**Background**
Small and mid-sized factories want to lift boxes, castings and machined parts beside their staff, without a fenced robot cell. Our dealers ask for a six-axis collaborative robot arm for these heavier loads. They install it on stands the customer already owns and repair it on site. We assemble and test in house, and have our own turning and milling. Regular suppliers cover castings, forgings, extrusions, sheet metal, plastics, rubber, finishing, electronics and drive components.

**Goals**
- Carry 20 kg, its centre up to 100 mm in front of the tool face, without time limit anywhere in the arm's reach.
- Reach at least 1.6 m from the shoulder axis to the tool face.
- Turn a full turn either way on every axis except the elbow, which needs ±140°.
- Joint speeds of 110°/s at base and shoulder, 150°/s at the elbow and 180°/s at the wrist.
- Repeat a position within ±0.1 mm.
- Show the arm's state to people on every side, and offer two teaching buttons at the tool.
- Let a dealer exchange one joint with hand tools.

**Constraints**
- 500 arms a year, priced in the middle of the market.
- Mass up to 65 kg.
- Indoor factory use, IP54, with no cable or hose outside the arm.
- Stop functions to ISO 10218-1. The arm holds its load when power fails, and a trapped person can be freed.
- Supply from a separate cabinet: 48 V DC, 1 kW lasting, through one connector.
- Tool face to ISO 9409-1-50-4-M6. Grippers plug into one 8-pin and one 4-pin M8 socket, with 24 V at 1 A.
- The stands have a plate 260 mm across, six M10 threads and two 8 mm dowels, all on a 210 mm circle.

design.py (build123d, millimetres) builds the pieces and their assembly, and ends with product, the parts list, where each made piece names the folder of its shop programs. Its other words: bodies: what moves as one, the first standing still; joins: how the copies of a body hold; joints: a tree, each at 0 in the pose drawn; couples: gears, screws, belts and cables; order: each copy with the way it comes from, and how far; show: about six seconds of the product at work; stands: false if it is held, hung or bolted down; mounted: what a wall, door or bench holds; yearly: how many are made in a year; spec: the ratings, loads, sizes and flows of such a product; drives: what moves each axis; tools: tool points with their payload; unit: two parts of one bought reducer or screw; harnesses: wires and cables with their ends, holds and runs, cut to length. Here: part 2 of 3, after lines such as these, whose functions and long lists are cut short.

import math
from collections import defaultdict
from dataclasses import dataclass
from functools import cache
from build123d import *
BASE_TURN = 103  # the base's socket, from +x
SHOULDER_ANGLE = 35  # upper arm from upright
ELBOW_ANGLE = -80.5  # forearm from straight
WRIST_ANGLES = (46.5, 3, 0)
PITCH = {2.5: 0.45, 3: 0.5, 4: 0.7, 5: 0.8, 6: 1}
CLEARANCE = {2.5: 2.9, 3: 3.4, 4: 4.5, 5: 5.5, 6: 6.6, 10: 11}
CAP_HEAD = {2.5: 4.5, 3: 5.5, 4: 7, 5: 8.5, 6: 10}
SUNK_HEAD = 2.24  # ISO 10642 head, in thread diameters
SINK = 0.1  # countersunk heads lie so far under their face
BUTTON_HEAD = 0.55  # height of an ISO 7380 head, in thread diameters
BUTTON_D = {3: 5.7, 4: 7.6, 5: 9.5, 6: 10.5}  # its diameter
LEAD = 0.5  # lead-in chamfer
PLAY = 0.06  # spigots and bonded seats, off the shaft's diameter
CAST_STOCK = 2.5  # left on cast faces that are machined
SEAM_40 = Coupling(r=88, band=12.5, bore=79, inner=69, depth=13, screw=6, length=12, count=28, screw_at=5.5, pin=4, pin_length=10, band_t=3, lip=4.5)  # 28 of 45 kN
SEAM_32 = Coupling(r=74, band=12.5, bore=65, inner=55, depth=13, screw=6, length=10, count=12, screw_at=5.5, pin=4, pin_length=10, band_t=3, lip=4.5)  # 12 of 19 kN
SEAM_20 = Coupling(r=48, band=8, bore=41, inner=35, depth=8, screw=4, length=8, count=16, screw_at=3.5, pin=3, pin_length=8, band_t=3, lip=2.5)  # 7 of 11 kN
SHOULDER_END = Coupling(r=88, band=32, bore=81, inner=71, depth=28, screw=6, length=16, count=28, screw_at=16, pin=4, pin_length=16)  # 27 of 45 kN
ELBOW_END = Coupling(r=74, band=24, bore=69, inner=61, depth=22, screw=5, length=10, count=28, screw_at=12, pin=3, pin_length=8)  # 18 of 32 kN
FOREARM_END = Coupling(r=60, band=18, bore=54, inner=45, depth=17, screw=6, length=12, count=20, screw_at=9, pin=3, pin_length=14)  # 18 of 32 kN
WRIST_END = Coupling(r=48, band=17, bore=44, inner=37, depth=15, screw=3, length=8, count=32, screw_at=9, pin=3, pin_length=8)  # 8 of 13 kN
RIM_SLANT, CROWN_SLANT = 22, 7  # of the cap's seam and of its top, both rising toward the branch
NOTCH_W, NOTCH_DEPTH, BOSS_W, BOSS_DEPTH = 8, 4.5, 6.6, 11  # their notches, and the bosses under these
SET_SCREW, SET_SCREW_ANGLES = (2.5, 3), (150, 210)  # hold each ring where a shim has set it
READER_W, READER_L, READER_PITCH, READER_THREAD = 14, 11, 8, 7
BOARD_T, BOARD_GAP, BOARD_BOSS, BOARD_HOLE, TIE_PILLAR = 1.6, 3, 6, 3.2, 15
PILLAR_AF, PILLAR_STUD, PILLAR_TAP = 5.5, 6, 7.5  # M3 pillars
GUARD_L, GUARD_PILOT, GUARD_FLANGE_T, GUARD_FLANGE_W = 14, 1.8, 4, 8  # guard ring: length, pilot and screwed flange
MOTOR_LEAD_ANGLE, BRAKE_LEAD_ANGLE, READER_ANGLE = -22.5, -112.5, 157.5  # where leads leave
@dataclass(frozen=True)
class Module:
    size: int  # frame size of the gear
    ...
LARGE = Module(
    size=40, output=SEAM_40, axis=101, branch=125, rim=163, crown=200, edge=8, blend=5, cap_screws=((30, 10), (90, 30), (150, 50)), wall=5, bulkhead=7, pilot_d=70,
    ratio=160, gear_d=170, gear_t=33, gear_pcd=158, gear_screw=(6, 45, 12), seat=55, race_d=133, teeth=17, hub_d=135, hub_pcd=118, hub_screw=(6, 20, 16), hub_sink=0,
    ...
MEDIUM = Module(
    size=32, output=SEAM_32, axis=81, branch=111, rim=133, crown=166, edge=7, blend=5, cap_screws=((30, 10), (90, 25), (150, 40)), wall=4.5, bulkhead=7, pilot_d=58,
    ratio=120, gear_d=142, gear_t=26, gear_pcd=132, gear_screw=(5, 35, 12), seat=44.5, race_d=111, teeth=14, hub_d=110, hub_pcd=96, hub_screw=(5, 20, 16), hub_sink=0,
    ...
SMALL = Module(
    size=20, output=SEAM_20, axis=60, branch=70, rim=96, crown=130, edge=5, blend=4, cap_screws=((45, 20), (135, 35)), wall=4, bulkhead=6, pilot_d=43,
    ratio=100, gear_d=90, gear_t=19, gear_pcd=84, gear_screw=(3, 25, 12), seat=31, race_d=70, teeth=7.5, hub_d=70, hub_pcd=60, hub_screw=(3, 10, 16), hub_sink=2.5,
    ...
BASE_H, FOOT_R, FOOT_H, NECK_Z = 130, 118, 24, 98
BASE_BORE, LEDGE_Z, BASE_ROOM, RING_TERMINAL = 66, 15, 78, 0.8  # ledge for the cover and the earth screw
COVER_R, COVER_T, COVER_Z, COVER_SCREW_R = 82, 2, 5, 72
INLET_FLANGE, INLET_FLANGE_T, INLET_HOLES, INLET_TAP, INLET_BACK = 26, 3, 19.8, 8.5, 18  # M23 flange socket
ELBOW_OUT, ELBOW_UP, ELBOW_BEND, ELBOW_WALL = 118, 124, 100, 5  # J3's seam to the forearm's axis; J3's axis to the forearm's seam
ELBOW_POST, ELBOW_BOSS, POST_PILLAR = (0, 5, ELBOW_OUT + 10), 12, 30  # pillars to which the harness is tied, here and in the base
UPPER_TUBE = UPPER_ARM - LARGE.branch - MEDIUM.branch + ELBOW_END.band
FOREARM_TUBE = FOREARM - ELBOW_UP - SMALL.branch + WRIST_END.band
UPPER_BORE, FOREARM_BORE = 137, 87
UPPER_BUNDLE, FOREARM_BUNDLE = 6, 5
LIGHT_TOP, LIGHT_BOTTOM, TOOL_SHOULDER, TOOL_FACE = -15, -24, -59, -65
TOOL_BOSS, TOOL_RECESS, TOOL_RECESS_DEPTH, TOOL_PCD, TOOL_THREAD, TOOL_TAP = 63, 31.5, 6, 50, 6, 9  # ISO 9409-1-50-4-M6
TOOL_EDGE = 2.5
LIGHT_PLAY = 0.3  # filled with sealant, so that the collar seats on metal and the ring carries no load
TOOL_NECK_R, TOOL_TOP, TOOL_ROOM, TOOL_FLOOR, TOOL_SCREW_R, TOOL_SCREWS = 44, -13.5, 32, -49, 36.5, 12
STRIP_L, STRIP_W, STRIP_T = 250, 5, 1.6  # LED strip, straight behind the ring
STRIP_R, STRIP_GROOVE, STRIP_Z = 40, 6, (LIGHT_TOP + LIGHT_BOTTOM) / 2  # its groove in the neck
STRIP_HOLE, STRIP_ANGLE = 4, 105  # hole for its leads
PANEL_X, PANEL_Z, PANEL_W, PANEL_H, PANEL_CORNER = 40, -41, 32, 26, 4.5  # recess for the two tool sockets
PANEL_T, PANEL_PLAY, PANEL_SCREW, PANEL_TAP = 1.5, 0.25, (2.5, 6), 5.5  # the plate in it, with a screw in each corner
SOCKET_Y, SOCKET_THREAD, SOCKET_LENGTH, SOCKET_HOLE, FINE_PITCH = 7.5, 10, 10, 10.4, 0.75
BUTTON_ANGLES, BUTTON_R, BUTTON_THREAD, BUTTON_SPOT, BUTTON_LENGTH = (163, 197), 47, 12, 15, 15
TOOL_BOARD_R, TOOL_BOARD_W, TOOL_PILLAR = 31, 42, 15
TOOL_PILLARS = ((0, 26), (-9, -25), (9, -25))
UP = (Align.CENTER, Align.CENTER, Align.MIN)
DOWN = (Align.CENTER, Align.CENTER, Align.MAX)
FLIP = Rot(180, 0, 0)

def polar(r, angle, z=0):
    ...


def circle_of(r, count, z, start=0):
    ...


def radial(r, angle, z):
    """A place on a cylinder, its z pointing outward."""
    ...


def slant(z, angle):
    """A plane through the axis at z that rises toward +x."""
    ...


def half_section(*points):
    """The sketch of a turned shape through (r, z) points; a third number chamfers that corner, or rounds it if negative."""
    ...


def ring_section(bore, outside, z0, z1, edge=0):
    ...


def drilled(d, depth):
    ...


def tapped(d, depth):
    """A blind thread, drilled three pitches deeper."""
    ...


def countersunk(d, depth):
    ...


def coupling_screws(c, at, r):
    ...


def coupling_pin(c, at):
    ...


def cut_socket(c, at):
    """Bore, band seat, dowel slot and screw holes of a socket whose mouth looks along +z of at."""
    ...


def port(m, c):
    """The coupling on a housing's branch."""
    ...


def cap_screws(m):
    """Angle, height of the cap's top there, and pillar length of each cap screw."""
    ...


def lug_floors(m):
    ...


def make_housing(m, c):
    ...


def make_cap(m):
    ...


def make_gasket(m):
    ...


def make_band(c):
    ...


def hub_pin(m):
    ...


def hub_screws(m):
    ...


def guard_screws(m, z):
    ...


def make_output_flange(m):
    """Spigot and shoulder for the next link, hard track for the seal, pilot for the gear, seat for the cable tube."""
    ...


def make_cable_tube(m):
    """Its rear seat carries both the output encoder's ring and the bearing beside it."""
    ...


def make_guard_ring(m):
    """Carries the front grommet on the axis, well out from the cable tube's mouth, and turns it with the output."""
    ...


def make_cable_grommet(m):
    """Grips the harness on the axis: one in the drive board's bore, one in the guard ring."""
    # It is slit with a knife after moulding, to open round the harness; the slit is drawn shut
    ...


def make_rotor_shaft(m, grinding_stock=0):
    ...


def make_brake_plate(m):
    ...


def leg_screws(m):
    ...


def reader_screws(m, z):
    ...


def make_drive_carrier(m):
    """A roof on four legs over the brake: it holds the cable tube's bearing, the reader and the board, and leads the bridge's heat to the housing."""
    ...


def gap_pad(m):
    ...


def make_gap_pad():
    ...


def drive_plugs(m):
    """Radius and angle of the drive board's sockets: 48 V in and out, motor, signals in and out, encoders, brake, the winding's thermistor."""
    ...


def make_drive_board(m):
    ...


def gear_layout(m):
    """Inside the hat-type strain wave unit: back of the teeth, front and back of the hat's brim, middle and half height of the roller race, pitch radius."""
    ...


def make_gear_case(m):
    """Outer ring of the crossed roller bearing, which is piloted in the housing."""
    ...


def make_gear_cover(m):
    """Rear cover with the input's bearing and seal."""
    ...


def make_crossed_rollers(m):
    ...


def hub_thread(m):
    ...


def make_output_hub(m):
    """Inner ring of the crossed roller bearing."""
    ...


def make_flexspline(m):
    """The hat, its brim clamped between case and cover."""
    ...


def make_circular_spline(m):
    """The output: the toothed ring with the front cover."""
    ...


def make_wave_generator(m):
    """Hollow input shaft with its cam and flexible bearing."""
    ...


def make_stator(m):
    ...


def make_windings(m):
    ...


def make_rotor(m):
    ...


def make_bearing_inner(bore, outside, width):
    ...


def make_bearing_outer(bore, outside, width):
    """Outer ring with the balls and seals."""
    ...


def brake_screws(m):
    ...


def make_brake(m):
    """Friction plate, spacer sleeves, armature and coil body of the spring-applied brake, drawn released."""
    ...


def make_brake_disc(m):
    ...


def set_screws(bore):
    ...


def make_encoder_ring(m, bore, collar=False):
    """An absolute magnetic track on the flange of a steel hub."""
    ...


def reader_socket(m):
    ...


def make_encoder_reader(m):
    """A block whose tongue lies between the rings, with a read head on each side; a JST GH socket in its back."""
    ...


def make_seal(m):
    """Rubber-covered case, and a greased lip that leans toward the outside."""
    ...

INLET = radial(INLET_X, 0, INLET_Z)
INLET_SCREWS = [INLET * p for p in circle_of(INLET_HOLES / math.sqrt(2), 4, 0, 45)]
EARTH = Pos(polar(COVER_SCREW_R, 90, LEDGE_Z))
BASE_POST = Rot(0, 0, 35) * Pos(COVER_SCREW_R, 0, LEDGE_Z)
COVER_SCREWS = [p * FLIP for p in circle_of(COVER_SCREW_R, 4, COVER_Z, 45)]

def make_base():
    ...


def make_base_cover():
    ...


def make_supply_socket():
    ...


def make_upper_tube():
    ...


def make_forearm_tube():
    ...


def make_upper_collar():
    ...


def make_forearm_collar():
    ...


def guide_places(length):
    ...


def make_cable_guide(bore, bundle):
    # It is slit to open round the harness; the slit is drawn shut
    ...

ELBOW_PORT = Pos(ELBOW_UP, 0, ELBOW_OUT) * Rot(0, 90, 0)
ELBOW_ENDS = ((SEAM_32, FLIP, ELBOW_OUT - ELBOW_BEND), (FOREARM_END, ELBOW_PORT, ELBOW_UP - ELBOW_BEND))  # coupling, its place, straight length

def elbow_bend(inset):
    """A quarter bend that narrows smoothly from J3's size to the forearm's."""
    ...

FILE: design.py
def elbow_skin(longer=0):
    with BuildPart() as skin:
        add(elbow_bend(0))
        for face, (c, _, straight) in zip(skin.faces().filter_by(GeomType.PLANE).sort_by(Axis.Z), ELBOW_ENDS):
            extrude(face, amount=straight + c.lip + longer)
    return skin.part


def elbow_core(prints=25):
    with BuildPart() as core:
        add(elbow_bend(ELBOW_WALL))
        for face, (c, at, straight) in zip(core.faces().filter_by(GeomType.PLANE).sort_by(Axis.Z), ELBOW_ENDS):
            extrude(face, amount=straight - c.land)
            with Locations(at * Pos(0, 0, -c.land)):
                Cylinder(c.bore - CAST_STOCK, c.land + c.lip + prints, align=UP)
        with Locations(ELBOW_POST):
            Cylinder(ELBOW_BOSS / 2, POST_PILLAR, align=UP, mode=Mode.SUBTRACT)
    return core.part


def make_elbow_fitting():
    with BuildPart() as elbow:
        add(elbow_skin())
        add(elbow_core(), mode=Mode.SUBTRACT)
        for c, at, _ in ELBOW_ENDS:
            cut_socket(c, at)
        with Locations(Pos(ELBOW_POST) * FLIP):
            tapped(3, PILLAR_TAP)
    return elbow.part


# ================================================================ tool end
PANEL = radial(PANEL_X, 0, PANEL_Z)
PANEL_SOCKETS = [(0, side * SOCKET_Y) for side in (1, -1)]
PANEL_SCREWS = [(i * (PANEL_H / 2 - PANEL_CORNER), j * (PANEL_W / 2 - PANEL_CORNER)) for i in (1, -1) for j in (1, -1)]
TOOL_SOCKETS = [PANEL * Pos(x, y, PANEL_T) for x, y in PANEL_SOCKETS]
TOOL_BUTTONS = [radial(BUTTON_R, angle, PANEL_Z) for angle in BUTTON_ANGLES]
STRIP_LEADS = radial(STRIP_R, STRIP_ANGLE, STRIP_Z)
COLLAR_FLOOR = -SEAM_20.depth - 1


def make_tool_collar():
    with BuildPart() as collar:
        revolve(half_section((TOOL_ROOM, SEAM_20.lip), (SMALL.r, SEAM_20.lip), (SMALL.r, LIGHT_TOP, 0.3), (TOOL_NECK_R, LIGHT_TOP, 0.3), (TOOL_NECK_R, TOOL_TOP), (TOOL_ROOM, TOOL_TOP)))
        cut_socket(SEAM_20, Pos())
        with Locations(circle_of(TOOL_SCREW_R, TOOL_SCREWS, COLLAR_FLOOR, 30)):
            countersunk(3, COLLAR_FLOOR - TOOL_TOP)
    return collar.part


def make_light_ring():
    with BuildPart() as ring:
        revolve(half_section((TOOL_NECK_R + 0.1, LIGHT_BOTTOM), (SMALL.r, LIGHT_BOTTOM), (SMALL.r, LIGHT_TOP - LIGHT_PLAY, 0.3), (TOOL_NECK_R + 0.1, LIGHT_TOP - LIGHT_PLAY, 0.3)))
    return ring.part


def make_light_strip():
    """Drawn as it lies round the neck, shining outward; the leads leave its back near one end."""
    with BuildPart() as strip:
        revolve(ring_section(2 * STRIP_R, 2 * (STRIP_R + STRIP_T), -STRIP_W / 2, STRIP_W / 2), revolution_arc=math.degrees(STRIP_L / STRIP_R))
    return strip.part


def make_socket_plate():
    with BuildPart() as plate:
        with BuildSketch():
            RectangleRounded(PANEL_H - 2 * PANEL_PLAY, PANEL_W - 2 * PANEL_PLAY, PANEL_CORNER - PANEL_PLAY)
            for places, d in ((PANEL_SOCKETS, SOCKET_HOLE), (PANEL_SCREWS, CLEARANCE[PANEL_SCREW[0]])):
                with Locations(*places):
                    Circle(d / 2, mode=Mode.SUBTRACT)
        extrude(amount=PANEL_T)
    return plate.part


def make_tool_flange():
    neck = TOOL_NECK_R - PLAY / 2
    with BuildPart() as flange:
        revolve(half_section((0, TOOL_FACE + TOOL_RECESS_DEPTH), (TOOL_RECESS / 2, TOOL_FACE + TOOL_RECESS_DEPTH), (TOOL_RECESS / 2, TOOL_FACE, LEAD), (TOOL_BOSS / 2, TOOL_FACE, LEAD),
                             (TOOL_BOSS / 2, TOOL_SHOULDER), (SMALL.r, TOOL_SHOULDER, -TOOL_EDGE), (SMALL.r, LIGHT_BOTTOM, 0.3), (neck, LIGHT_BOTTOM), (neck, TOOL_TOP, LEAD),
                             (TOOL_ROOM, TOOL_TOP, LEAD), (TOOL_ROOM, TOOL_FLOOR, -1), (0, TOOL_FLOOR)))
        with Locations([p * FLIP for p in circle_of(TOOL_PCD / 2, 4, TOOL_FACE, 45)]):
            tapped(TOOL_THREAD, TOOL_TAP)
        with Locations(Pos(TOOL_PCD / 2, 0, TOOL_FACE) * FLIP):
            drilled(TOOL_THREAD, TOOL_RECESS_DEPTH)
        with Locations(circle_of(TOOL_SCREW_R, TOOL_SCREWS, TOOL_TOP, 30)):
            tapped(3, TOOL_TAP)
        with Locations([(x, y, TOOL_FLOOR) for x, y in TOOL_PILLARS]):
            tapped(3, PILLAR_TAP)
        revolve(ring_section(2 * STRIP_R, 2 * SMALL.r, STRIP_Z - STRIP_GROOVE / 2, STRIP_Z + STRIP_GROOVE / 2), mode=Mode.SUBTRACT)
        with Locations(STRIP_LEADS):
            drilled(STRIP_HOLE, STRIP_R - TOOL_ROOM + 1)
        with BuildSketch(Plane(PANEL)):
            RectangleRounded(PANEL_H, PANEL_W, PANEL_CORNER)
        extrude(amount=SMALL.r - PANEL_X, mode=Mode.SUBTRACT)
        with Locations([PANEL * Pos(p) for p in PANEL_SCREWS]):
            tapped(PANEL_SCREW[0], PANEL_TAP)
        with Locations(TOOL_SOCKETS):
            drilled(SOCKET_THREAD, SOCKET_LENGTH + 3)
        with Locations(TOOL_BUTTONS):
            Cylinder(BUTTON_SPOT / 2, 2, align=UP, mode=Mode.SUBTRACT)
            drilled(BUTTON_THREAD, BUTTON_LENGTH + 3)
    return flange.part


def make_tool_board():
    with BuildPart() as board:
        with BuildSketch():
            Circle(TOOL_BOARD_R)
            Rectangle(TOOL_BOARD_W, 3 * TOOL_BOARD_R, mode=Mode.INTERSECT)  # leads come up past the two flats
            with Locations(*TOOL_PILLARS):
                Circle(BOARD_HOLE / 2, mode=Mode.SUBTRACT)
        extrude(amount=BOARD_T)
    return board.part


def make_tool_socket(pins):
    """M8 panel socket, A-coded, screwed in from the front."""
    with BuildPart() as socket:
        revolve(half_section((0, -SOCKET_LENGTH), (SOCKET_THREAD / 2, -SOCKET_LENGTH, LEAD), (SOCKET_THREAD / 2, 0), (6.5, 0), (6.5, 2, 0.4), (5, 2), (5, 4.5, 0.3),
                             (4, 4.5), (4, -3), (2.7, -3), (2.7, 4), (0, 4)))
        with Locations(circle_of(1.7, pins, 4, 45)):
            drilled(0.8, 5)
    return socket.part


def make_teach_button():
    with BuildPart() as button:
        revolve(half_section((0, -BUTTON_LENGTH), (BUTTON_THREAD / 2, -BUTTON_LENGTH, LEAD), (BUTTON_THREAD / 2, 0), (7, 0), (7, 2, 0.8), (4.8, 2), (4.8, 1), (4.5, 1), (4.5, 2.6, -0.6), (0, 2.6)))
    return button.part


# ================================================================ fasteners
def key_socket(across, z, depth):
    with BuildSketch(Plane.XY.offset(z)) as hexagon:
        RegularPolygon(across / 2, 6, major_radius=False)
    extrude(hexagon.sketch, amount=-depth, mode=Mode.SUBTRACT)


def make_cap_screw(d, length):
    with BuildPart() as screw:
        revolve(half_section((0, -length), (d / 2, -length, 0.1 * d), (d / 2, 0), (CAP_HEAD[d] / 2, 0), (CAP_HEAD[d] / 2, d, 0.1 * d), (0, d)))
        key_socket({2.5: 2, 3: 2.5, 4: 3, 5: 4, 6: 5}[d], d, 0.55 * d)
    return screw.part


def make_sunk_screw(d, length):
    head = SUNK_HEAD * d / 2
    with BuildPart() as screw:
        revolve(half_section((0, -length), (d / 2, -length, 0.1 * d), (d / 2, d / 2 - head), (head, 0), (0, 0)))
        key_socket((d + 1) / 2, 0, 0.44 * d)
    return screw.part


def make_button_screw(d, length):
    with BuildPart() as screw:
        revolve(half_section((0, -length), (d / 2, -length, 0.1 * d), (d / 2, 0), (BUTTON_D[d] / 2, 0), (BUTTON_D[d] / 2, 0.1 * d), (0.55 * d, BUTTON_HEAD * d, -0.3 * d), (0, BUTTON_HEAD * d)))
        key_socket({3: 2, 4: 2.5, 5: 3, 6: 4}[d], BUTTON_HEAD * d, 0.33 * d)
    return screw.part


def make_set_screw(d, length):
    with BuildPart() as screw:
        revolve(half_section((0, -length), (d / 2, -length, 0.12 * d), (d / 2, 0), (0, 0)))
        key_socket(1.3, 0, 0.4 * length)
    return screw.part


def make_dowel(d, length):
    with BuildPart() as dowel:
        Cylinder(d / 2, length, align=UP)
        chamfer(dowel.edges().filter_by(GeomType.CIRCLE), 0.1 * d)
    return dowel.part


def make_pillar(length):
    with BuildPart() as pillar:
        with BuildSketch():
            RegularPolygon(PILLAR_AF / 2, 6, major_radius=False, rotation=30)
        extrude(amount=length)
        Cylinder(1.5, PILLAR_STUD, align=DOWN)
        with Locations((0, 0, length)):
            drilled(3, PILLAR_STUD + 0.5)
    return pillar.part


# ================================================================ the chain of frames
BASE = Rot(0, 0, BASE_TURN)
J1 = Pos(0, 0, BASE_H) * Rot(0, 0, -90)
J2 = J1 * port(LARGE, SEAM_40) * Rot(0, 0, 180 - SHOULDER_ANGLE)
UPPER = J2 * port(LARGE, SHOULDER_END)
J3 = UPPER * Pos(0, 0, UPPER_TUBE) * port(MEDIUM, ELBOW_END).inverse()
ELBOW = J3 * Rot(0, 0, 180 - ELBOW_ANGLE) * FLIP
FORE = ELBOW * ELBOW_PORT
J4 = FORE * Pos(0, 0, FOREARM_TUBE) * port(SMALL, WRIST_END).inverse()
J5 = J4 * Rot(0, 0, WRIST_ANGLES[0] + 90) * port(SMALL, SEAM_20).inverse()
J6 = J5 * Rot(0, 0, WRIST_ANGLES[1] - 90) * port(SMALL, SEAM_20).inverse()
TOOL = J6 * Rot(0, 0, WRIST_ANGLES[2])


@dataclass(frozen=True)
class ArmAxis:
    name: str
    module: Module
    housing: str
    frame: Location  # of the housing
    socket: Location  # of the socket that takes the output flange
    housing_body: str
    output_body: str
    travel: float  # each way from the joint's zero
    angle: float  # as drawn, about the frame's z
    speed: float
    grommet: int  # J4 and J5 pass the same bundle as J3, and take its grommet


AXES = (ArmAxis("J1", LARGE, "Waist housing", J1, BASE * Pos(0, 0, BASE_H), "shoulder", "base", 360, 90 - BASE_TURN, 110, 40),
        ArmAxis("J2", LARGE, "Shoulder housing", J2, J1 * port(LARGE, SEAM_40), "upper arm", "shoulder", 360, -SHOULDER_ANGLE, 110, 40),
        ArmAxis("J3", MEDIUM, "Elbow housing", J3, ELBOW * FLIP, "upper arm", "forearm", 160, -ELBOW_ANGLE, 150, 32),
        ArmAxis("J4", SMALL, "Forearm housing", J4, J5 * port(SMALL, SEAM_20), "forearm", "wrist 1", 360, WRIST_ANGLES[0], 180, 32),
        ArmAxis("J5", SMALL, "Wrist housing", J5, J6 * port(SMALL, SEAM_20), "wrist 1", "wrist 2", 360, WRIST_ANGLES[1], 180, 32),
        ArmAxis("J6", SMALL, "Wrist housing", J6, TOOL, "wrist 2", "tool", 360, WRIST_ANGLES[2], 180, 20))
LINKS = ("base", "shoulder", "upper arm", "forearm", "wrist 1", "wrist 2", "tool")

# ================================================================ places, bodies, joins and order of assembly
PLACES, BODIES, JOINS, ORDER = defaultdict(list), defaultdict(list, {link: [] for link in LINKS}), [], []
COPY = {}  # (axis or sub-assembly, piece) -> name of its last copy there


class Bench:
    """Puts pieces together one after the other, in a frame of its own."""

    def __init__(self, name, frame, body, steps=None):
        self.name, self.frame, self.body, self.steps = name, frame, body, [] if steps is None else steps

    def copy(self, piece, at=Pos(), body=None):
        PLACES[piece].append(self.frame * at)
        name = COPY[self.name, piece] = f"{piece}-{len(PLACES[piece])}"
        BODIES[body or self.body].append(name)
        return name

    def step(self, names, travel, at=Pos()):
        """The copies come in along z of at: from above if travel is positive."""
        way = Plane(self.frame * at).z_dir * math.copysign(1, travel)
        self.steps.append({"put": names, "from": list(way), "travel": abs(travel)} if travel else {"put": names})
        return names

    def put(self, piece, travel=0, at=Pos(), body=None, **joins):
        name = self.step([self.copy(piece, at, body)], travel, at)[0]
        JOINS.extend([name, other, kind] for kind, other in joins.items())
        return name

    def fasten(self, piece, places, travel=40):
        return self.step([self.copy(piece, at) for at in places], travel, places[0])

    def stretch(self, piece, at, **joins):
        """A rubber ring, opened by hand and let into its seat."""
        name = self.put(piece, 0, at, **joins)
        self.steps[-1]["in_place"] = "opened"
        return name

    def mount(self, other, title, travel, at=Pos()):
        self.steps.append({"group": title, "steps": other.steps})
        self.step([f"@{title}"], travel, at)


def cap_screw(size):
    return f"Cap screw M{size[0]}x{size[1]}"


def dowel(c):
    return f"Dowel {c.pin}x{c.pin_length}"


def pin_spigot(bench, c, at, piece):
    bench.put(dowel(c), 15, coupling_pin(c, at) * Pos(0, 0, -c.pin_sunk), press=piece)


def build_module(a):
    """One joint, complete up to its drive board."""
    m, n, spinning = a.module, a.module.size, f"{a.name} rotor"
    joint = Bench(a.name, a.frame, a.housing_body)
    housing = joint.put(a.housing)
    stator, _ = joint.step([joint.copy(f"Stator {n}"), joint.copy(f"Windings {n}")], -m.deck - 10)
    JOINS.append([stator, housing, "glue"])

    gear = Bench(a.name, a.frame, spinning)
    turned = a.frame.inverse() * a.socket
    gear.step([*(gear.copy(f"{part} {n}", body=a.housing_body) for part in ("Gear case", "Gear cover", "Flexspline", "Crossed rollers")),
               *(gear.copy(f"{part} {n}", turned, a.output_body) for part in ("Output hub", "Circular spline")), gear.copy(f"Wave generator {n}")], 0)
    shaft = gear.put(f"Rotor shaft {n}", 20)
    gear.put(f"Rotor {n}", m.deck, glue=shaft)
    gear.fasten(cap_screw(m.input_screw), circle_of(m.input_pcd / 2, m.input_screw[2], m.rotor_top), m.deck)
    _, inner = gear.step([gear.copy(f"Bearing outer ring {n}", Pos(0, 0, m.bearing_z), a.housing_body), gear.copy(f"Bearing inner ring {n}", Pos(0, 0, m.bearing_z))], m.deck)
    JOINS.append([inner, shaft, "press"])
    joint.mount(gear, f"{a.name} gear", -m.board_top)
    joint.fasten(cap_screw(m.gear_screw), [p * FLIP for p in circle_of(m.gear_pcd / 2, m.gear_screw[2], m.gear_z, 15)], 80)
    joint.put(f"Rotary seal {n}", -20, Pos(0, 0, m.seal_z), press=housing)

    joint.put(f"Brake plate {n}", m.deck)
    joint.fasten(cap_screw(m.plate_screw), circle_of(m.screw_r, m.plate_screw[2], m.plate_top, 45), m.deck)
    joint.step([joint.copy(f"Brake {n}"), joint.copy(f"Brake disc {n}", body=spinning)], m.deck)
    joint.fasten(cap_screw(m.brake_screw), brake_screws(m), m.deck)

    output = Bench(a.name, a.socket, a.output_body)
    flange = output.put(f"Output flange {n}")
    output.put(f"Cable tube {n}", 30, press=flange)
    output.put(f"Guard ring {n}", 20, Pos(0, 0, m.guard_z) * FLIP)
    output.fasten("Cap screw M3x10", [p * FLIP for p in guard_screws(m, m.web_z - GUARD_FLANGE_T)])
    output.put(dowel(m.output), 20, hub_pin(m) * Pos(0, 0, -m.output.pin_sunk), press=flange)
    pin_spigot(output, m.output, Pos(), flange)
    joint.mount(output, f"{a.name} output", -m.board_top - 10)
    Bench(a.name, a.socket, a.output_body, joint.steps).fasten(cap_screw(m.hub_screw), hub_screws(m))

    for ring, at, bore, body in (("Motor", Pos(0, 0, m.motor_ring_z), m.ring_seat, spinning), ("Output", Pos(0, 0, m.output_ring_z) * FLIP, m.tube_seat, a.output_body)):
        joint.step([joint.copy(f"{ring} encoder ring {n}", at, body)], m.deck)
        for screw in set_screws(bore):
            joint.put("Set screw M{}x{}".format(*SET_SCREW), 10, at * screw, body)

    carrier, seat = Bench(a.name, a.frame, a.housing_body), Pos(0, 0, m.roof_z)
    roof = carrier.put(f"Drive carrier {n}")
    outer, _ = carrier.step([carrier.copy(f"Tube bearing outer ring {n}", seat), carrier.copy(f"Tube bearing inner ring {n}", seat, a.output_body)], -m.deck)
    JOINS.append([outer, roof, "glue"])
    joint.mount(carrier, f"{a.name} carrier", m.deck)
    joint.fasten(cap_screw(m.leg_screw), leg_screws(m), m.deck)
    joint.step([joint.copy(f"Encoder reader {n}")], m.r, reader_socket(m))
    joint.fasten("Sunk screw M3x10", reader_screws(m, m.roof_top - SINK), m.deck)
    if m is not SMALL:  # a wrist's bridge loses under 1 W
        joint.put("Gap pad", m.deck, gap_pad(m), glue=roof)
    joint.put(f"Drive board {n}", m.deck, Pos(0, 0, m.board_z))
    post, *screws = circle_of(m.screw_r, 4, m.board_top)
    joint.fasten("Cap screw M3x6", screws, m.deck)
    COPY[a.name, "tie pillar"] = joint.put(f"Pillar M3x{TIE_PILLAR}", m.deck, post)
    COPY[a.name, "front grommet"] = Bench(a.name, a.socket, a.output_body, joint.steps).stretch(f"Cable grommet {a.grommet}", Pos(0, 0, m.front_grommet_z) * FLIP)
    return joint


def build_tool_end():
    tool = Bench("tool", TOOL, "tool")
    flange = tool.put("Tool flange")
    tool.put("Socket plate", 20, PANEL, glue=flange)  # bedded in sealant
    tool.fasten(cap_screw(PANEL_SCREW), [PANEL * Pos(x, y, PANEL_T) for x, y in PANEL_SCREWS])
    tool.put("Light strip", 0, Rot(0, 0, STRIP_ANGLE - 5) * Pos(0, 0, STRIP_Z), glue=flange)
    tool.steps[-1]["in_place"] = "wound"
    for piece, at in zip(("Tool IO socket", "Tool bus socket", "Teach button", "Teach button"), TOOL_SOCKETS + TOOL_BUTTONS):
        tool.put(piece, 30, at)
    tool.fasten(f"Pillar M3x{TOOL_PILLAR}", [Pos(x, y, TOOL_FLOOR) for x, y in TOOL_PILLARS], 50)
    tool.put("Tool board", 30, Pos(0, 0, TOOL_FLOOR + TOOL_PILLAR))
    tool.fasten("Cap screw M3x6", [Pos(x, y, TOOL_FLOOR + TOOL_PILLAR + BOARD_T) for x, y in TOOL_PILLARS])
    tool.put("Light ring", 20, glue=flange)  # bedded in clear sealant
    tool.put("Tool collar", 20)
    tool.fasten("Sunk screw M3x10", circle_of(TOOL_SCREW_R, TOOL_SCREWS, COLLAR_FLOOR - SINK, 30))
    return tool


def build_arm():
    base = Bench("base", BASE, "base", ORDER)
    base.put("Base")
    base.put("Supply socket", 50, INLET)
    base.fasten("Cap screw M3x10", [p * Pos(0, 0, INLET_FLANGE_T) for p in INLET_SCREWS])
    base.put(f"Pillar M3x{POST_PILLAR}", BASE_H, BASE_POST)
    base.put("Earth screw", BASE_H, EARTH * Pos(0, 0, RING_TERMINAL))
    base.put("Base cover", -20, Pos(0, 0, COVER_Z - COVER_T))
    base.fasten("Button screw M4x10", [p * Pos(0, 0, COVER_T) for p in COVER_SCREWS])
    link = {name: Bench("arm", Pos(), name, ORDER) for name in LINKS}

    def couple(body, bench, title, travel, c, at, band, socket):
        """Push a sub-assembly on, screw it all round, and cover the screws."""
        link[body].mount(bench, title, travel, at)
        for screw in coupling_screws(c, at, c.floor):
            link[body].put(f"Button screw M{c.screw}x{c.length}", c.length + 5, screw)
        link[body].stretch(band, at, press=socket)

    def tube(name, at, body, c, length):
        bench = Bench(name, at, body)
        collar = bench.put(f"{name} collar")
        pin_spigot(bench, c, Pos(), collar)
        barrel = bench.put(f"{name} tube", 80, glue=collar)
        for place, travel in zip(guide_places(length), (-90, 90)):
            bench.put(f"{name} cable guide", travel, place, press=barrel)
        return bench

    j1, j2, j3, j4, j5, j6 = [build_module(a) for a in AXES]
    sockets = [a.socket for a in AXES]
    pin_spigot(j3, ELBOW_END, port(MEDIUM, ELBOW_END), "Elbow housing-1")
    pin_spigot(j4, WRIST_END, port(SMALL, WRIST_END), "Forearm housing-1")
    elbow = Bench("elbow", ELBOW, "forearm")
    elbow.put("Elbow fitting")
    elbow.put(f"Pillar M3x{POST_PILLAR}", ELBOW_OUT + 30, Pos(ELBOW_POST) * FLIP)

    couple("base", j1, "J1 module", 40, SEAM_40, sockets[0], "Seam ring 40", "Base-1")
    couple("shoulder", j2, "J2 module", 40, SEAM_40, sockets[1], "Seam ring 40", "Waist housing-1")
    couple("upper arm", tube("Upper", UPPER, "upper arm", SHOULDER_END, UPPER_TUBE), "upper tube", 50, SHOULDER_END, UPPER, "Shoulder band", "Shoulder housing-1")
    couple("upper arm", j3, "J3 module", 50, ELBOW_END, UPPER * Pos(0, 0, UPPER_TUBE), "Elbow band", "Upper tube-1")
    couple("forearm", elbow, "elbow fitting", -40, SEAM_32, sockets[2], "Seam ring 32", "Elbow fitting-1")
    couple("forearm", tube("Forearm", FORE, "forearm", FOREARM_END, FOREARM_TUBE), "forearm tube", 40, FOREARM_END, FORE, "Forearm band", "Elbow fitting-1")
    couple("forearm", j4, "J4 module", 40, WRIST_END, FORE * Pos(0, 0, FOREARM_TUBE), "Wrist band", "Forearm tube-1")
    couple("wrist 1", j5, "J5 module", -30, SEAM_20, sockets[3], "Seam ring 20", "Wrist housing-1")
    couple("wrist 2", j6, "J6 module", -30, SEAM_20, sockets[4], "Seam ring 20", "Wrist housing-2")
    couple("tool", build_tool_end(), "tool end", -50, SEAM_20, sockets[5], "Seam ring 20", "Tool collar-1")

    for a in AXES:  # the caps go on when the harness is in
        m, joint = a.module, Bench(a.name, a.frame, a.housing_body, ORDER)
        COPY[a.name, "rear grommet"] = joint.stretch(f"Cable grommet {a.grommet}", Pos(0, 0, m.board_z))
        for (_, _, pillar), floor in zip(cap_screws(m), lug_floors(m)):
            joint.put(f"Pillar M3x{pillar}", 60, floor)
        gasket, = joint.step([joint.copy(f"Cap gasket {m.size}", Location(slant(m.rim, RIM_SLANT)))], m.axis)
        JOINS.append([gasket, COPY[a.name, a.housing], "glue"])
        joint.put(f"Cap {m.size}", m.axis)
        joint.fasten("Cap screw M3x12", [Pos(polar(m.cap_r, angle, top - NOTCH_DEPTH)) for angle, top, _ in cap_screws(m)])


build_arm()


def copies(piece, shape):
    return [place * shape for place in PLACES[piece]]


if __name__ == "__main__":
    assembly = Compound(children=[
        *copies("Base", make_base()),  # Base
        *copies("Base cover", make_base_cover()),  # Base cover
        *copies("Supply socket", make_supply_socket()),  # Supply socket
        *copies("Earth screw", make_button_screw(4, 8)),  # Earth screw
        *copies("Waist housing", make_housing(LARGE, SEAM_40)),  # Waist housing
        *copies("Shoulder housing", make_housing(LARGE, SHOULDER_END)),  # Shoulder housing
        *copies("Upper tube", make_upper_tube()),  # Upper tube
        *copies("Upper collar", make_upper_collar()),  # Upper collar
        *copies("Upper cable guide", make_cable_guide(UPPER_BORE, UPPER_BUNDLE)),  # Upper cable guide
        *copies("Elbow housing", make_housing(MEDIUM, ELBOW_END)),  # Elbow housing
        *copies("Elbow fitting", make_elbow_fitting()),  # Elbow fitting
        *copies("Forearm tube", make_forearm_tube()),  # Forearm tube
        *copies("Forearm collar", make_forearm_collar()),  # Forearm collar
        *copies("Forearm cable guide", make_cable_guide(FOREARM_BORE, FOREARM_BUNDLE)),  # Forearm cable guide
        *copies("Forearm housing", make_housing(SMALL, WRIST_END)),  # Forearm housing
        *copies("Wrist housing", make_housing(SMALL, SEAM_20)),  # Wrist housing
        *copies("Shoulder band", make_band(SHOULDER_END)),  # Shoulder band
        *copies("Elbow band", make_band(ELBOW_END)),  # Elbow band
        *copies("Forearm band", make_band(FOREARM_END)),  # Forearm band
        *copies("Wrist band", make_band(WRIST_END)),  # Wrist band
        *copies("Seam ring 40", make_band(SEAM_40)),  # Seam ring 40
        *copies("Cap 40", make_cap(LARGE)),  # Cap 40
        *copies("Cap gasket 40", make_gasket(LARGE)),  # Cap gasket 40
        *copies("Output flange 40", make_output_flange(LARGE)),  # Output flange 40
        *copies("Cable tube 40", make_cable_tube(LARGE)),  # Cable tube 40
        *copies("Guard ring 40", make_guard_ring(LARGE)),  # Guard ring 40
        *copies("Rotary seal 40", make_seal(LARGE)),  # Rotary seal 40
        *copies("Gear case 40", make_gear_case(LARGE)),  # Gear case 40
        *copies("Gear cover 40", make_gear_cover(LARGE)),  # Gear cover 40
        *copies("Crossed rollers 40", make_crossed_rollers(LARGE)),  # Crossed rollers 40
        *copies("Output hub 40", make_output_hub(LARGE)),  # Output hub 40
        *copies("Flexspline 40", make_flexspline(LARGE)),  # Flexspline 40
        *copies("Circular spline 40", make_circular_spline(LARGE)),  # Circular spline 40
        *copies("Wave generator 40", make_wave_generator(LARGE)),  # Wave generator 40
        *copies("Stator 40", make_stator(LARGE)),  # Stator 40
        *copies("Windings 40", make_windings(LARGE)),  # Windings 40
        *copies("Rotor 40", make_rotor(LARGE)),  # Rotor 40
        *copies("Rotor shaft 40", make_rotor_shaft(LARGE)),  # Rotor shaft 40
        *copies("Bearing inner ring 40", make_bearing_inner(*LARGE.rotor_bearing)),  # Bearing inner ring 40
        *copies("Bearing outer ring 40", make_bearing_outer(*LARGE.rotor_bearing)),  # Bearing outer ring 40
        *copies("Brake plate 40", make_brake_plate(LARGE)),  # Brake plate 40
        *copies("Brake 40", make_brake(LARGE)),  # Brake 40
        *copies("Brake disc 40", make_brake_disc(LARGE)),  # Brake disc 40
        *copies("Drive carrier 40", make_drive_carrier(LARGE)),  # Drive carrier 40
        *copies("Tube bearing inner ring 40", make_bearing_inner(*LARGE.tube_bearing)),  # Tube bearing inner ring 40
        *copies("Tube bearing outer ring 40", make_bearing_outer(*LARGE.tube_bearing)),  # Tube bearing outer ring 40
        *copies("Encoder reader 40", make_encoder_reader(LARGE)),  # Encoder reader 40
        *copies("Drive board 40", make_drive_board(LARGE)),  # Drive board 40
        *copies("Motor encoder ring 40", make_encoder_ring(LARGE, LARGE.ring_seat)),  # Motor encoder ring 40
        *copies("Output encoder ring 40", make_encoder_ring(LARGE, LARGE.tube_seat, collar=True)),  # Output encoder ring 40
        *copies("Seam ring 32", make_band(SEAM_32)),  # Seam ring 32
        *copies("Cap 32", make_cap(MEDIUM)),  # Cap 32
        *copies("Cap gasket 32", make_gasket(MEDIUM)),  # Cap gasket 32
        *copies("Output flange 32", make_output_flange(MEDIUM)),  # Output flange 32
        *copies("Cable tube 32", make_cable_tube(MEDIUM)),  # Cable tube 32
        *copies("Guard ring 32", make_guard_ring(MEDIUM)),  # Guard ring 32
        *copies("Rotary seal 32", make_seal(MEDIUM)),  # Rotary seal 32
        *copies("Gear case 32", make_gear_case(MEDIUM)),  # Gear case 32
        *copies("Gear cover 32", make_gear_cover(MEDIUM)),  # Gear cover 32
        *copies("Crossed rollers 32", make_crossed_rollers(MEDIUM)),  # Crossed rollers 32
        *copies("Output hub 32", make_output_hub(MEDIUM)),  # Output hub 32
        *copies("Flexspline 32", make_flexspline(MEDIUM)),  # Flexspline 32
        *copies("Circular spline 32", make_circular_spline(MEDIUM)),  # Circular spline 32

        *copies("Wave generator 32", make_wave_generator(MEDIUM)),  # Wave generator 32
        *copies("Stator 32", make_stator(MEDIUM)),  # Stator 32
        *copies("Windings 32", make_windings(MEDIUM)),  # Windings 32
        *copies("Rotor 32", make_rotor(MEDIUM)),  # Rotor 32
        *copies("Rotor shaft 32", make_rotor_shaft(MEDIUM)),  # Rotor shaft 32
        *copies("Bearing inner ring 32", make_bearing_inner(*MEDIUM.rotor_bearing)),  # Bearing inner ring 32
        *copies("Bearing outer ring 32", make_bearing_outer(*MEDIUM.rotor_bearing)),  # Bearing outer ring 32
        *copies("Brake plate 32", make_brake_plate(MEDIUM)),  # Brake plate 32
        *copies("Brake 32", make_brake(MEDIUM)),  # Brake 32
        *copies("Brake disc 32", make_brake_disc(MEDIUM)),  # Brake disc 32
        *copies("Drive carrier 32", make_drive_carrier(MEDIUM)),  # Drive carrier 32
        *copies("Tube bearing inner ring 32", make_bearing_inner(*MEDIUM.tube_bearing)),  # Tube bearing inner ring 32
        *copies("Tube bearing outer ring 32", make_bearing_outer(*MEDIUM.tube_bearing)),  # Tube bearing outer ring 32
        *copies("Encoder reader 32", make_encoder_reader(MEDIUM)),  # Encoder reader 32
        *copies("Drive board 32", make_drive_board(MEDIUM)),  # Drive board 32
        *copies("Motor encoder ring 32", make_encoder_ring(MEDIUM, MEDIUM.ring_seat)),  # Motor encoder ring 32
        *copies("Output encoder ring 32", make_encoder_ring(MEDIUM, MEDIUM.tube_seat, collar=True)),  # Output encoder ring 32
        *copies("Seam ring 20", make_band(SEAM_20)),  # Seam ring 20
        *copies("Cap 20", make_cap(SMALL)),  # Cap 20
        *copies("Cap gasket 20", make_gasket(SMALL)),  # Cap gasket 20
        *copies("Output flange 20", make_output_flange(SMALL)),  # Output flange 20
        *copies("Cable tube 20", make_cable_tube(SMALL)),  # Cable tube 20
        *copies("Guard ring 20", make_guard_ring(SMALL)),  # Guard ring 20
        *copies("Rotary seal 20", make_seal(SMALL)),  # Rotary seal 20
        *copies("Gear case 20", make_gear_case(SMALL)),  # Gear case 20
        *copies("Gear cover 20", make_gear_cover(SMALL)),  # Gear cover 20
        *copies("Crossed rollers 20", make_crossed_rollers(SMALL)),  # Crossed rollers 20
        *copies("Output hub 20", make_output_hub(SMALL)),  # Output hub 20
        *copies("Flexspline 20", make_flexspline(SMALL)),  # Flexspline 20
        *copies("Circular spline 20", make_circular_spline(SMALL)),  # Circular spline 20
        *copies("Wave generator 20", make_wave_generator(SMALL)),  # Wave generator 20
        *copies("Stator 20", make_stator(SMALL)),  # Stator 20
        *copies("Windings 20", make_windings(SMALL)),  # Windings 20
        *copies("Rotor 20", make_rotor(SMALL)),  # Rotor 20
        *copies("Rotor shaft 20", make_rotor_shaft(SMALL)),  # Rotor shaft 20
        *copies("Bearing inner ring 20", make_bearing_inner(*SMALL.rotor_bearing)),  # Bearing inner ring 20
        *copies("Bearing outer ring 20", make_bearing_outer(*SMALL.rotor_bearing)),  # Bearing outer ring 20
        *copies("Brake plate 20", make_brake_plate(SMALL)),  # Brake plate 20
        *copies("Brake 20", make_brake(SMALL)),  # Brake 20
        *copies("Brake disc 20", make_brake_disc(SMALL)),  # Brake disc 20
        *copies("Drive carrier 20", make_drive_carrier(SMALL)),  # Drive carrier 20
        *copies("Tube bearing inner ring 20", make_bearing_inner(*SMALL.tube_bearing)),  # Tube bearing inner ring 20
        *copies("Tube bearing outer ring 20", make_bearing_outer(*SMALL.tube_bearing)),  # Tube bearing outer ring 20
        *copies("Encoder reader 20", make_encoder_reader(SMALL)),  # Encoder reader 20
        *copies("Drive board 20", make_drive_board(SMALL)),  # Drive board 20
        *copies("Motor encoder ring 20", make_encoder_ring(SMALL, SMALL.ring_seat)),  # Motor encoder ring 20
        *copies("Output encoder ring 20", make_encoder_ring(SMALL, SMALL.tube_seat, collar=True)),  # Output encoder ring 20
        *copies("Cable grommet 40", make_cable_grommet(LARGE)),  # Cable grommet 40
        *copies("Cable grommet 32", make_cable_grommet(MEDIUM)),  # Cable grommet 32
        *copies("Cable grommet 20", make_cable_grommet(SMALL)),  # Cable grommet 20
        *copies("Gap pad", make_gap_pad()),  # Gap pad
        *copies("Tool collar", make_tool_collar()),  # Tool collar
        *copies("Light ring", make_light_ring()),  # Light ring
        *copies("Light strip", make_light_strip()),  # Light strip
        *copies("Socket plate", make_socket_plate()),  # Socket plate
        *copies("Tool flange", make_tool_flange()),  # Tool flange
        *copies("Tool board", make_tool_board()),  # Tool board
        *copies("Tool IO socket", make_tool_socket(8)),  # Tool IO socket
        *copies("Tool bus socket", make_tool_socket(4)),  # Tool bus socket
        *copies("Teach button", make_teach_button()),  # Teach button
        *copies("Button screw M3x8", make_button_screw(3, 8)),  # Button screw M3x8
        *copies("Button screw M4x8", make_button_screw(4, 8)),  # Button screw M4x8
        *copies("Button screw M4x10", make_button_screw(4, 10)),  # Button screw M4x10
        *copies("Button screw M5x10", make_button_screw(5, 10)),  # Button screw M5x10
        *copies("Button screw M6x10", make_button_screw(6, 10)),  # Button screw M6x10
        *copies("Button screw M6x12", make_button_screw(6, 12)),  # Button screw M6x12
        *copies("Button screw M6x16", make_button_screw(6, 16)),  # Button screw M6x16
        *copies("Cap screw M2.5x6", make_cap_screw(2.5, 6)),  # Cap screw M2.5x6
        *copies("Cap screw M3x6", make_cap_screw(3, 6)),  # Cap screw M3x6
        *copies("Cap screw M3x10", make_cap_screw(3, 10)),  # Cap screw M3x10
        *copies("Cap screw M3x12", make_cap_screw(3, 12)),  # Cap screw M3x12
        *copies("Cap screw M3x16", make_cap_screw(3, 16)),  # Cap screw M3x16
        *copies("Cap screw M3x20", make_cap_screw(3, 20)),  # Cap screw M3x20
        *copies("Cap screw M3x25", make_cap_screw(3, 25)),  # Cap screw M3x25
        *copies("Cap screw M3x35", make_cap_screw(3, 35)),  # Cap screw M3x35
        *copies("Cap screw M3x40", make_cap_screw(3, 40)),  # Cap screw M3x40
        *copies("Cap screw M4x14", make_cap_screw(4, 14)),  # Cap screw M4x14
        *copies("Cap screw M4x30", make_cap_screw(4, 30)),  # Cap screw M4x30
        *copies("Cap screw M4x35", make_cap_screw(4, 35)),  # Cap screw M4x35
        *copies("Cap screw M5x20", make_cap_screw(5, 20)),  # Cap screw M5x20
        *copies("Cap screw M5x35", make_cap_screw(5, 35)),  # Cap screw M5x35
        *copies("Cap screw M6x20", make_cap_screw(6, 20)),  # Cap screw M6x20
        *copies("Cap screw M6x45", make_cap_screw(6, 45)),  # Cap screw M6x45
        *copies("Sunk screw M3x10", make_sunk_screw(3, 10)),  # Sunk screw M3x10
        *copies("Set screw M2.5x3", make_set_screw(2.5, 3)),  # Set screw M2.5x3
        *copies("Dowel 3x8", make_dowel(3, 8)),  # Dowel 3x8
        *copies("Dowel 3x14", make_dowel(3, 14)),  # Dowel 3x14
        *copies("Dowel 4x10", make_dowel(4, 10)),  # Dowel 4x10
        *copies("Dowel 4x16", make_dowel(4, 16)),  # Dowel 4x16
        *copies("Pillar M3x10", make_pillar(10)),  # Pillar M3x10
        *copies("Pillar M3x15", make_pillar(15)),  # Pillar M3x15
        *copies("Pillar M3x20", make_pillar(20)),  # Pillar M3x20
        *copies("Pillar M3x25", make_pillar(25)),  # Pillar M3x25
        *copies("Pillar M3x30", make_pillar(30)),  # Pillar M3x30
        *copies("Pillar M3x35", make_pillar(35)),  # Pillar M3x35
        *copies("Pillar M3x40", make_pillar(40)),  # Pillar M3x40
        *copies("Pillar M3x50", make_pillar(50)),  # Pillar M3x50
    ])

# ================================================================ ratings of the bought units
# A joint's rated torque is the lesser of motor x ratio x efficiency and the gear's permitted mean; its peak is the gear's repeated peak.
# tilt is the moment that its crossed rollers may carry in running; static_tilt, a safety of 1.5 on their static load rating, holds for a stop on the brakes.
# Level and fully loaded the arm asks about 558 N m of J2, 574 with the load 100 mm off the flange. That is 2% under the gear's mean of 586; the next gear size is wider than the housing.
# The controller keeps the mean and reads a thermistor in the windings of J1 to J3.
# Holding 574 N m takes 3.6 of the motor's 4.9 N m; lifting and lowering there in turn, even at an efficiency of 0.7, take 4.0 rms.
# Full joint speed is for a folded arm: the tool is held to 2 m/s, and with over 10 kg beyond 1.2 m to 1 m/s. At full reach J2 then stops within 0.3 s and 5 degrees.
# Each brake holds 1.5 times what the load leaves at the rotor, or more. A stronger one would overload the arm: J2's passes at most 825 N m in a stop from a level descent, under its peak.
# With J1 braking too, gear friction and the load 100 mm off the flange, the hardest stop tilts J1 by at most 1050 N m, 29% of its static_tilt, and passes at most 870 N m through J2's gear, which allows 1530 for rare stops.
# At the rated amps the windings' back EMF at full joint speed is 32 V or less, of the 34 V that 48 V gives.
# A size 40 bridge loses 14 W at the rated amps: 1 K/W in the gap pad and 0.6 in carrier and plate keep it 25 K over the housing.
GEAR_EFFICIENCY = 0.8
RATINGS = {
    40: dict(mean=586, peak=841, tilt=849, static_tilt=3600, motor=4.9, watts=1500, amps=27.5, brake=6, bearings=(6809, 6707), gear_g=(1530, 595, 250, 805, 305, 1160, 955), motor_g=(950, 550, 540), brake_g=(850, 70),
             bearing_g=((14, 26), (6, 9)), encoder_g=(35, 40, 5), seal_g=14),
    32: dict(mean=281, peak=459, tilt=580, static_tilt=2400, motor=3, watts=800, amps=17, brake=4, bearings=(6807, 6705), gear_g=(840, 330, 130, 495, 185, 660, 520), motor_g=(420, 270, 340), brake_g=(620, 50),
             bearing_g=((11, 19), (3, 4)), encoder_g=(28, 31, 5), seal_g=12),
    20: dict(mean=64, peak=107, tilt=187, static_tilt=510, motor=0.75, watts=235, amps=5, brake=1, bearings=(6805, 6703), gear_g=(265, 75, 30, 135, 60, 190, 155), motor_g=(100, 65, 70), brake_g=(170, 15),
             bearing_g=((8, 14), (1.5, 2.5)), encoder_g=(20, 22, 5), seal_g=5),
}
WHITE, BLUE, SATIN, POLISHED, ANODISED = "#e6e6e6", "#101a56 plastic", "brushed aluminium", "polished aluminium", "aluminium"


def rated_torque(m):
    return min(RATINGS[m.size]["mean"], round(RATINGS[m.size]["motor"] * m.ratio * GEAR_EFFICIENCY))


def made(name, material, finish):
    return {name: {"folder": name.lower().replace(" ", "_"), "material": material, "finish": finish}}


def unit(title, n, material, parts, grams):
    return {f"{part} {n}": {"bought": title, "material": material, "finish": finish, "grams": g} for (part, finish), g in zip(parts.items(), grams)}


def point(at, *xyz):
    return [round(v, 3) for v in (at * Pos(*xyz)).position]


def way(at, *xyz):
    return [round(v, 5) for v in (at * Pos(*xyz)).position - at.position]


def thread(d, at, depth, male=False, pitch=None):
    return {"male": male, "d": d, "pitch": pitch or PITCH[d], "from": point(at, 0, 0, 0), "to": point(at, 0, 0, -depth)}


def module_pieces(m):
    n, r = m.size, RATINGS[m.size]
    pieces = {
        **made(f"Cap {n}", "PC-ABS", f"{WHITE} plastic"), **made(f"Cap gasket {n}", "foam", "light grey rubber"), **made(f"Seam ring {n}", "silicone", BLUE),
        **made(f"Output flange {n}", "aluminium 7075-T6", ANODISED), **made(f"Cable tube {n}", "aluminium 6061-T6", ANODISED), **made(f"Guard ring {n}", "acetal (POM)", "black plastic"),
        **made(f"Rotor shaft {n}", "alloy steel 42CrMo4", "blackened steel"), **made(f"Brake plate {n}", "aluminium 6061-T6", ANODISED), **made(f"Drive board {n}", "FR4", "green"),
        **made(f"Cable grommet {n}", "rubber NBR", "black rubber"), **made(f"Drive carrier {n}", "aluminium 6061-T6", ANODISED),
        **unit(f"strain wave reducer, high-torque hat type, sealed hollow unit {n}, {m.ratio} to 1, {r['peak']} N m peak, crossed roller bearing {m.race_d} for {r['tilt']} N m of tilt, bore {m.input_bore}", n, "alloy steel",
               {"Gear case": "grey steel", "Gear cover": "grey steel", "Crossed rollers": "ground steel", "Output hub": "bright steel", "Flexspline": "bright steel", "Circular spline": "blackened steel",
                "Wave generator": "bright steel"}, r["gear_g"]),
        **unit(f"frameless torque motor {m.stator_d} x {m.stack}, bore {m.input_d}, {r['motor']} N m, 48 V, {r['watts']} W, up to 3100 rpm{'' if m is SMALL else ', 10k thermistor in the winding'}", n, "laminated silicon steel",
               {"Stator": "steel", "Windings": "copper", "Rotor": "nickel"}, r["motor_g"]),
        **unit(f"spring-applied brake, slim hollow type, {r['brake']} N m, 48 V, {m.brake_d} x {m.brake_h}", n, "mild steel S235", {"Brake": "zinc steel", "Brake disc": "black linings"}, r["brake_g"]),
        **unit(f"dual magnetic encoder {m.ring_d}, absolute 17 bit motor ring and absolute 20 bit output ring on set-screw hubs, reader with Wiegand multiturn counter, SPI, 3.3 V", n, "stainless steel 430",
               {"Motor encoder ring": "blackened steel", "Output encoder ring": "blackened steel", "Encoder reader": "black anodised aluminium"}, r["encoder_g"]),
        f"Rotary seal {n}": {"bought": f"thin rotary lip seal {m.seal[0]} x {m.skirt_d} x {m.seal[1]}, rubber-covered steel case, springless lip, greased", "material": "rubber NBR", "finish": "black rubber",
                             "grams": r["seal_g"]},
    }
    for name, number, sizes, grams in zip(("Bearing", "Tube bearing"), r["bearings"], (m.rotor_bearing, m.tube_bearing), r["bearing_g"]):
        pieces |= unit("thin section ball bearing {}-2RS, {} x {} x {}".format(number, *sizes), n, "bearing steel", {f"{name} {ring} ring": "ground steel" for ring in ("inner", "outer")}, grams)
    pieces[f"Windings {n}"]["material"], pieces[f"Encoder reader {n}"]["material"] = "copper, potted", "aluminium, potted"
    pieces[f"Circular spline {n}"]["threads"] = [thread(m.hub_screw[0], p * FLIP, hub_thread(m)) for p in circle_of(m.hub_pcd / 2, m.hub_screw[2], 0)]
    pieces[f"Wave generator {n}"]["threads"] = [thread(m.input_screw[0], p, m.input_end - gear_layout(m)[2]) for p in circle_of(m.input_pcd / 2, m.input_screw[2], m.input_end)]
    pieces[f"Encoder reader {n}"]["threads"] = [thread(3, p, READER_THREAD) for p in reader_screws(m, m.roof_z)]
    for ring, bore in (("Motor", m.ring_seat), ("Output", m.tube_seat)):
        pieces[f"{ring} encoder ring {n}"]["threads"] = [thread(SET_SCREW[0], p, SET_SCREW[1]) for p in set_screws(bore)]
    return pieces


def fasteners():
    """All go in with medium threadlocker, but for the earth screw, which must conduct, and the caps' screws, which have a dry nylon patch: liquid threadlocker cracks PC-ABS."""
    pieces = {"Earth screw": {"bought": "ISO7380 M4x8"}}
    for name in PLACES:
        kind, _, size = name.rpartition(" ")
        if standard := {"Cap screw": "ISO4762", "Sunk screw": "ISO10642", "Button screw": "ISO7380", "Set screw": "ISO4026", "Dowel": "ISO2338"}.get(kind):
            pieces[name] = {"bought": f"{standard} {size}"}
        elif kind == "Pillar":
            length = int(size[3:])
            pieces[name] = {"bought": f"male-female hexagon standoff M3 x {length} + {PILLAR_STUD}, {PILLAR_AF} across flats, brass", "material": "brass", "finish": "brass",
                            "grams": round(0.22 * length, 1), "threads": [thread(3, Pos(), PILLAR_STUD, male=True), thread(3, Pos(0, 0, length), PILLAR_STUD + 0.5)]}
    for name in ("Cap screw M3x12", cap_screw(PANEL_SCREW)):  # their heads show
        pieces[name]["finish"] = "zinc steel"
    return pieces


def hinge(a, name, on, moves, **more):
    return {"name": name, "type": "hinge", "on": on, "moves": moves, "at": point(a.frame, 0, 0, gear_layout(a.module)[3]), "axis": way(a.frame, 0, 0, 1), **more}


# ================================================================ wiring
# 48 V, 21 A mean, 60 A for 2 s (J2 and J3 lifting at their ratings take 48): from the cabinet's slow 30 A fuse, over two pins a pole, and on from drive board to drive board (J1 in, J2 out).
# The trunk keeps its full section as far as J3. There it gets thinner, behind a time-lag 16 A cartridge in clips on top of the board.
# Wrists and tool take 5 A mean, 15.2 A all at their ratings and 27 for a second at their peaks; the thinner trunk bears 18 A without end, the thicker 32.
# The tool is fed from the last board's J5, through a 1 A fuse.
# The cabinet's chopper and resistor (54 V, 2 kW for 2 s) take the braking energy. No contact lies between them and the arm, so controllers and encoders also stay alive in a stop.
# The stop button cuts the drives by three 48 V lines that pass every board (J4 in, J5 out). STO_A takes the gate drivers' supply away, STO_B their enable line. Both are read back.
# +48V_BRAKE, 1.3 A, fused at 1.6 A and lowered to 24 V once the brakes are off, is the coils' only feed: with it open they grip, whatever the motors or a controller do.
# To free a person, the cabinet's release button feeds that line alone, from a battery if need be: it wakes the controllers, and the pendant lets off one brake at a time, only in short pulses, once helpers or a hoist bear the arm.
# 12 V, 0.3 A (gate drivers) and 3.3 V, 0.3 A (controller, encoders): converters on each drive board. 24 V, 1 A (tool sockets, light ring) and 3.3 V: converters on the tool board.
# Each motor: the bridge on its joint's board, J3, motor leads; its thermistor: J8. Each brake: the monitored low-side switch there, J7, brake leads.
# Both encoders: J6, encoder cable. The motor's is absolute, and its offset is stored when the joint is run in, so the drive takes the load before the brake lets go.
# Each joint twists the trunk only between its two grommets, where the wires lie loose on the axis with a little slack and touch nothing. Thin wires bear most twist, so each pole has six:
# J1, J2: 360 degrees in 174 mm, 2070 a metre, on AWG20 that bears 2550. J3: 160 in 152 mm. J4 to J6: 360 in 118 mm, 3060 a metre, on AWG24 that bears 3440. The AWG26 signal wires bear 3950.
# CAN FD runs in two of these, twisted together without a jacket, and is terminated on the tool board.
# Tool sockets: tool board J2 and J3. Teach buttons: tool board J4 and J5. Light strip: tool board J6. Earth: from the socket to a screw of its own in the base.
CABINET_FUSE, WRIST_FUSE, TOOL_FUSE, BRAKE_FUSE = 30, 16, 1, 1.6
POLE = 6  # wires and contacts to each pole of the trunk
SIGNALS = ("CANH", "CANL", "STO_A", "STO_B", "+48V_BRAKE")
SIGNAL_WIRES = (("twisted pair yellow", 0.1), ("twisted pair green", 0.1), ("orange", 0.02), ("violet", 0.02), ("blue", BRAKE_FUSE))  # kind and amps
MOTOR_WIRE = {40: (1, "AWG12"), 32: (2, "AWG16"), 20: (1, "AWG20")}  # wires and contacts to a phase, and their size
JOINT_LEADS = {40: (125, 60, 65), 32: (110, 60, 60), 20: (90, 60, 45)}  # cut lengths: motor, brake, encoders
SENSOR_LEADS = {40: (32, 55), 32: (32, 55)}  # the thermistor's wires: beside the motor's, then alone
GROMMET_TAILS = {40: (70, 48), 32: (55, 70), 20: (36, 45)}  # from the grommet to the 48 V plug and to the signal plug
TIE_TAILS = {"J1": (68, 80), "J2": (68, 80), "J3": (48, 45), **dict.fromkeys(("J4", "J5", "J6"), (30, 50))}  # the same from the tie at the branch
TWIST_LENGTH = {40: 182, 32: 161, 20: 125}  # from grommet to grommet
# Each section of the trunk: the size of its power wires, the amps of the fuse before it, its other free lengths.
TRUNK = {"J1": ("AWG20", CABINET_FUSE, 130, 130), "J2": ("AWG20", CABINET_FUSE, 95), "J3": ("AWG20", CABINET_FUSE, 150, 128), "forearm": ("AWG24", WRIST_FUSE, 88, 120),
         "J4": ("AWG24", WRIST_FUSE, 110, 98), "J5": ("AWG24", WRIST_FUSE, 66), "J6": ("AWG24", WRIST_FUSE, 66), "tool": ("AWG24", TOOL_FUSE, 110)}
TOOL_LEADS, STRIP_LEAD, EARTH_LEAD = (42, 45), 35, 125  # sockets and buttons; light strip; earth
INLINE_AT = (5, 48, -58)  # the forearm's plug pair, on the wall inside the elbow's mouth
TIE_HEIGHT, TIE_SLANT, TIE_OFFSET = 10, 15, {40: 4, 32: 3.5, 20: 2.8}  # where the harness crosses a tie pillar
TOOL_LOOP = ((8, 90, -26), (16, 60, -19), (20, 10, -13), (20, -45, -12))  # radius, angle and height of the slack by which the tool end is plugged in; it turns with the tool


def end_on(copy, by, at, **more):
    return {"on": copy, "by": by, "at": point(at, 0, 0, 0), "out": way(at, 0, 0, 1), "row": way(at, 0, 1, 0), **more}


def board_end(a, ref, **more):
    return {"board": COPY[a.name, f"Drive board {a.module.size}"], "ref": ref, **more}


def lead(name, after, start, plug, length, points, gauge, cores, amps, count=1):
    """A harness of one run whose wires go pin to pin. cores: colour by net; count: wires that share each net's amps."""
    return {"name": name, "after": after, "ends": {"unit": start, "plug": plug}, "runs": [["unit", length, *points, "plug"]],
            "wires": [[net, f"unit.{pin}", f"plug.{pin}", f"{gauge} PTFE {colour}", amps / count] for pin, (net, colour) in enumerate([*cores.items()] * count, 1)]}


def joint_harnesses(a):
    m, n, plugs = a.module, a.module.size, drive_plugs(a.module)
    board, (motor, brake, encoder), (count, gauge) = COPY[a.name, f"Drive board {n}"], JOINT_LEADS[n], MOTOR_WIRE[n]

    def round_edge(angle, ref, gap, rise):
        return [point(a.frame, *p) for p in (polar(m.board_r + gap, angle, m.board_top), polar((m.board_r + gap + plugs[ref][0]) / 2, (angle + plugs[ref][1]) / 2, m.board_top + rise))]

    windings = end_on(COPY[a.name, f"Windings {n}"], "lead", a.frame * Rot(0, 0, MOTOR_LEAD_ANGLE) * Pos(m.lead_r, 0, m.stack_top + m.winding))
    coil = end_on(COPY[a.name, f"Brake {n}"], "lead", a.frame * radial(m.brake_d / 2, BRAKE_LEAD_ANGLE, m.brake_z + m.brake_h - 3))
    reader = end_on(COPY[a.name, f"Encoder reader {n}"], "JST GH 7", a.frame * reader_socket(m))
    phases = lead(f"{a.name} motor leads", board, windings, board_end(a, "J3", fitted_in_place=True), motor,
                  [point(a.frame, *polar(m.board_r + 4, MOTOR_LEAD_ANGLE, m.reader_z)), *round_edge(MOTOR_LEAD_ANGLE, "J3", 4, m.headroom - 3)], gauge, dict(U="red", V="white", W="black"), RATINGS[n]["amps"], count)
    if n in SENSOR_LEADS:
        together, alone = SENSOR_LEADS[n]
        phases["ends"]["sensor"] = board_end(a, "J8")
        phases["holds"] = {"fork": hold(a.frame * Pos(polar(m.lead_r + 3, MOTOR_LEAD_ANGLE, m.stack_top + m.winding + together - 1)))}
        phases["runs"] = [["unit", together, "fork"], ["fork", motor - together, *phases["runs"][0][2:]], ["fork", alone, *round_edge(plugs["J8"][1], "J8", 3, 13), "sensor"]]
        phases["wires"] += [[net, f"unit.{3 * count + pin}", f"sensor.{pin}", "AWG28 PTFE yellow", 0.01] for pin, net in enumerate(("WINDING", "GND"), 1)]
    windings["pitch"] = 0.8 * m.lead_hole / len(phases["wires"])
    return [phases,
            lead(f"{a.name} brake leads", board, coil, board_end(a, "J7"), brake, round_edge(BRAKE_LEAD_ANGLE, "J7", 3, 13), "AWG26", {"+48V_BRAKE": "blue", "BRAKE": "blue"}, 0.4),
            lead(f"{a.name} encoder cable", board, reader, board_end(a, "J6"), encoder, [point(a.frame, *polar(m.board_r + 1, READER_ANGLE, m.reader_z + 1)), *round_edge(READER_ANGLE, "J6", 4.5, 14)], "AWG28",
                 {"+3V3": "red", "GND": "black", "SCK": "yellow", "MISO": "green", "MOSI": "blue", "CS_MOTOR": "white", "CS_OUTPUT": "grey"}, 0.1)]


@dataclass
class Station:
    """One end of a section of the trunk."""
    ends: dict
    holds: dict
    runs: list
    power: list  # pins: those of ground, then those of plus
    signals: list


def pins(end, *numbers):
    return [f"{end}.{n}" for n in numbers]


def hold(at, **by):
    return {**by, "at": point(at, 0, 0, 0), "along": way(at, 0, 0, 1)}


def drive_station(a, key, refs, on_axis, **later):
    """Plugs and tails at a drive board: from the grommet on the joint's axis, or from a tie on the pillar on top of the board, where both are reached under the cap."""
    m, plugs = a.module, drive_plugs(a.module)
    if on_axis:
        grommet, r, lengths = COPY[a.name, "rear grommet"], 0, GROMMET_TAILS[m.size]
        held = hold(a.frame * Pos(0, 0, m.board_z + BOARD_T / 2), by=grommet, after=grommet)
    else:
        r, lengths = m.screw_r + PILLAR_AF / 2 + TIE_OFFSET[m.size], TIE_TAILS[a.name]
        held = hold(a.frame * Pos(r, 0, m.board_top + TIE_HEIGHT) * Rot(0, -TIE_SLANT, 0), tie=COPY[a.name, "tie pillar"], **later)
    ends = {f"{key} {part}": board_end(a, ref, **later) for part, ref in zip(("power", "signals"), refs)}
    ends[f"{key} power"]["fitted_in_place"] = on_axis  # too wide for the guard ring
    crests = [(Vector(polar(*plugs[ref])) + (r, 0, 0)) / 2 + (0, 0, m.board_top + rise) for ref, rise in zip(refs, (m.headroom - 3, 19))]
    runs = [[key, length, point(a.frame, *crest), end] for end, length, crest in zip(ends, lengths, crests)]
    return Station(ends, {key: held}, runs, pins(f"{key} power", *range(1, 2 * POLE + 1)), pins(f"{key} signals", 1, 2, 3, 4, 5))
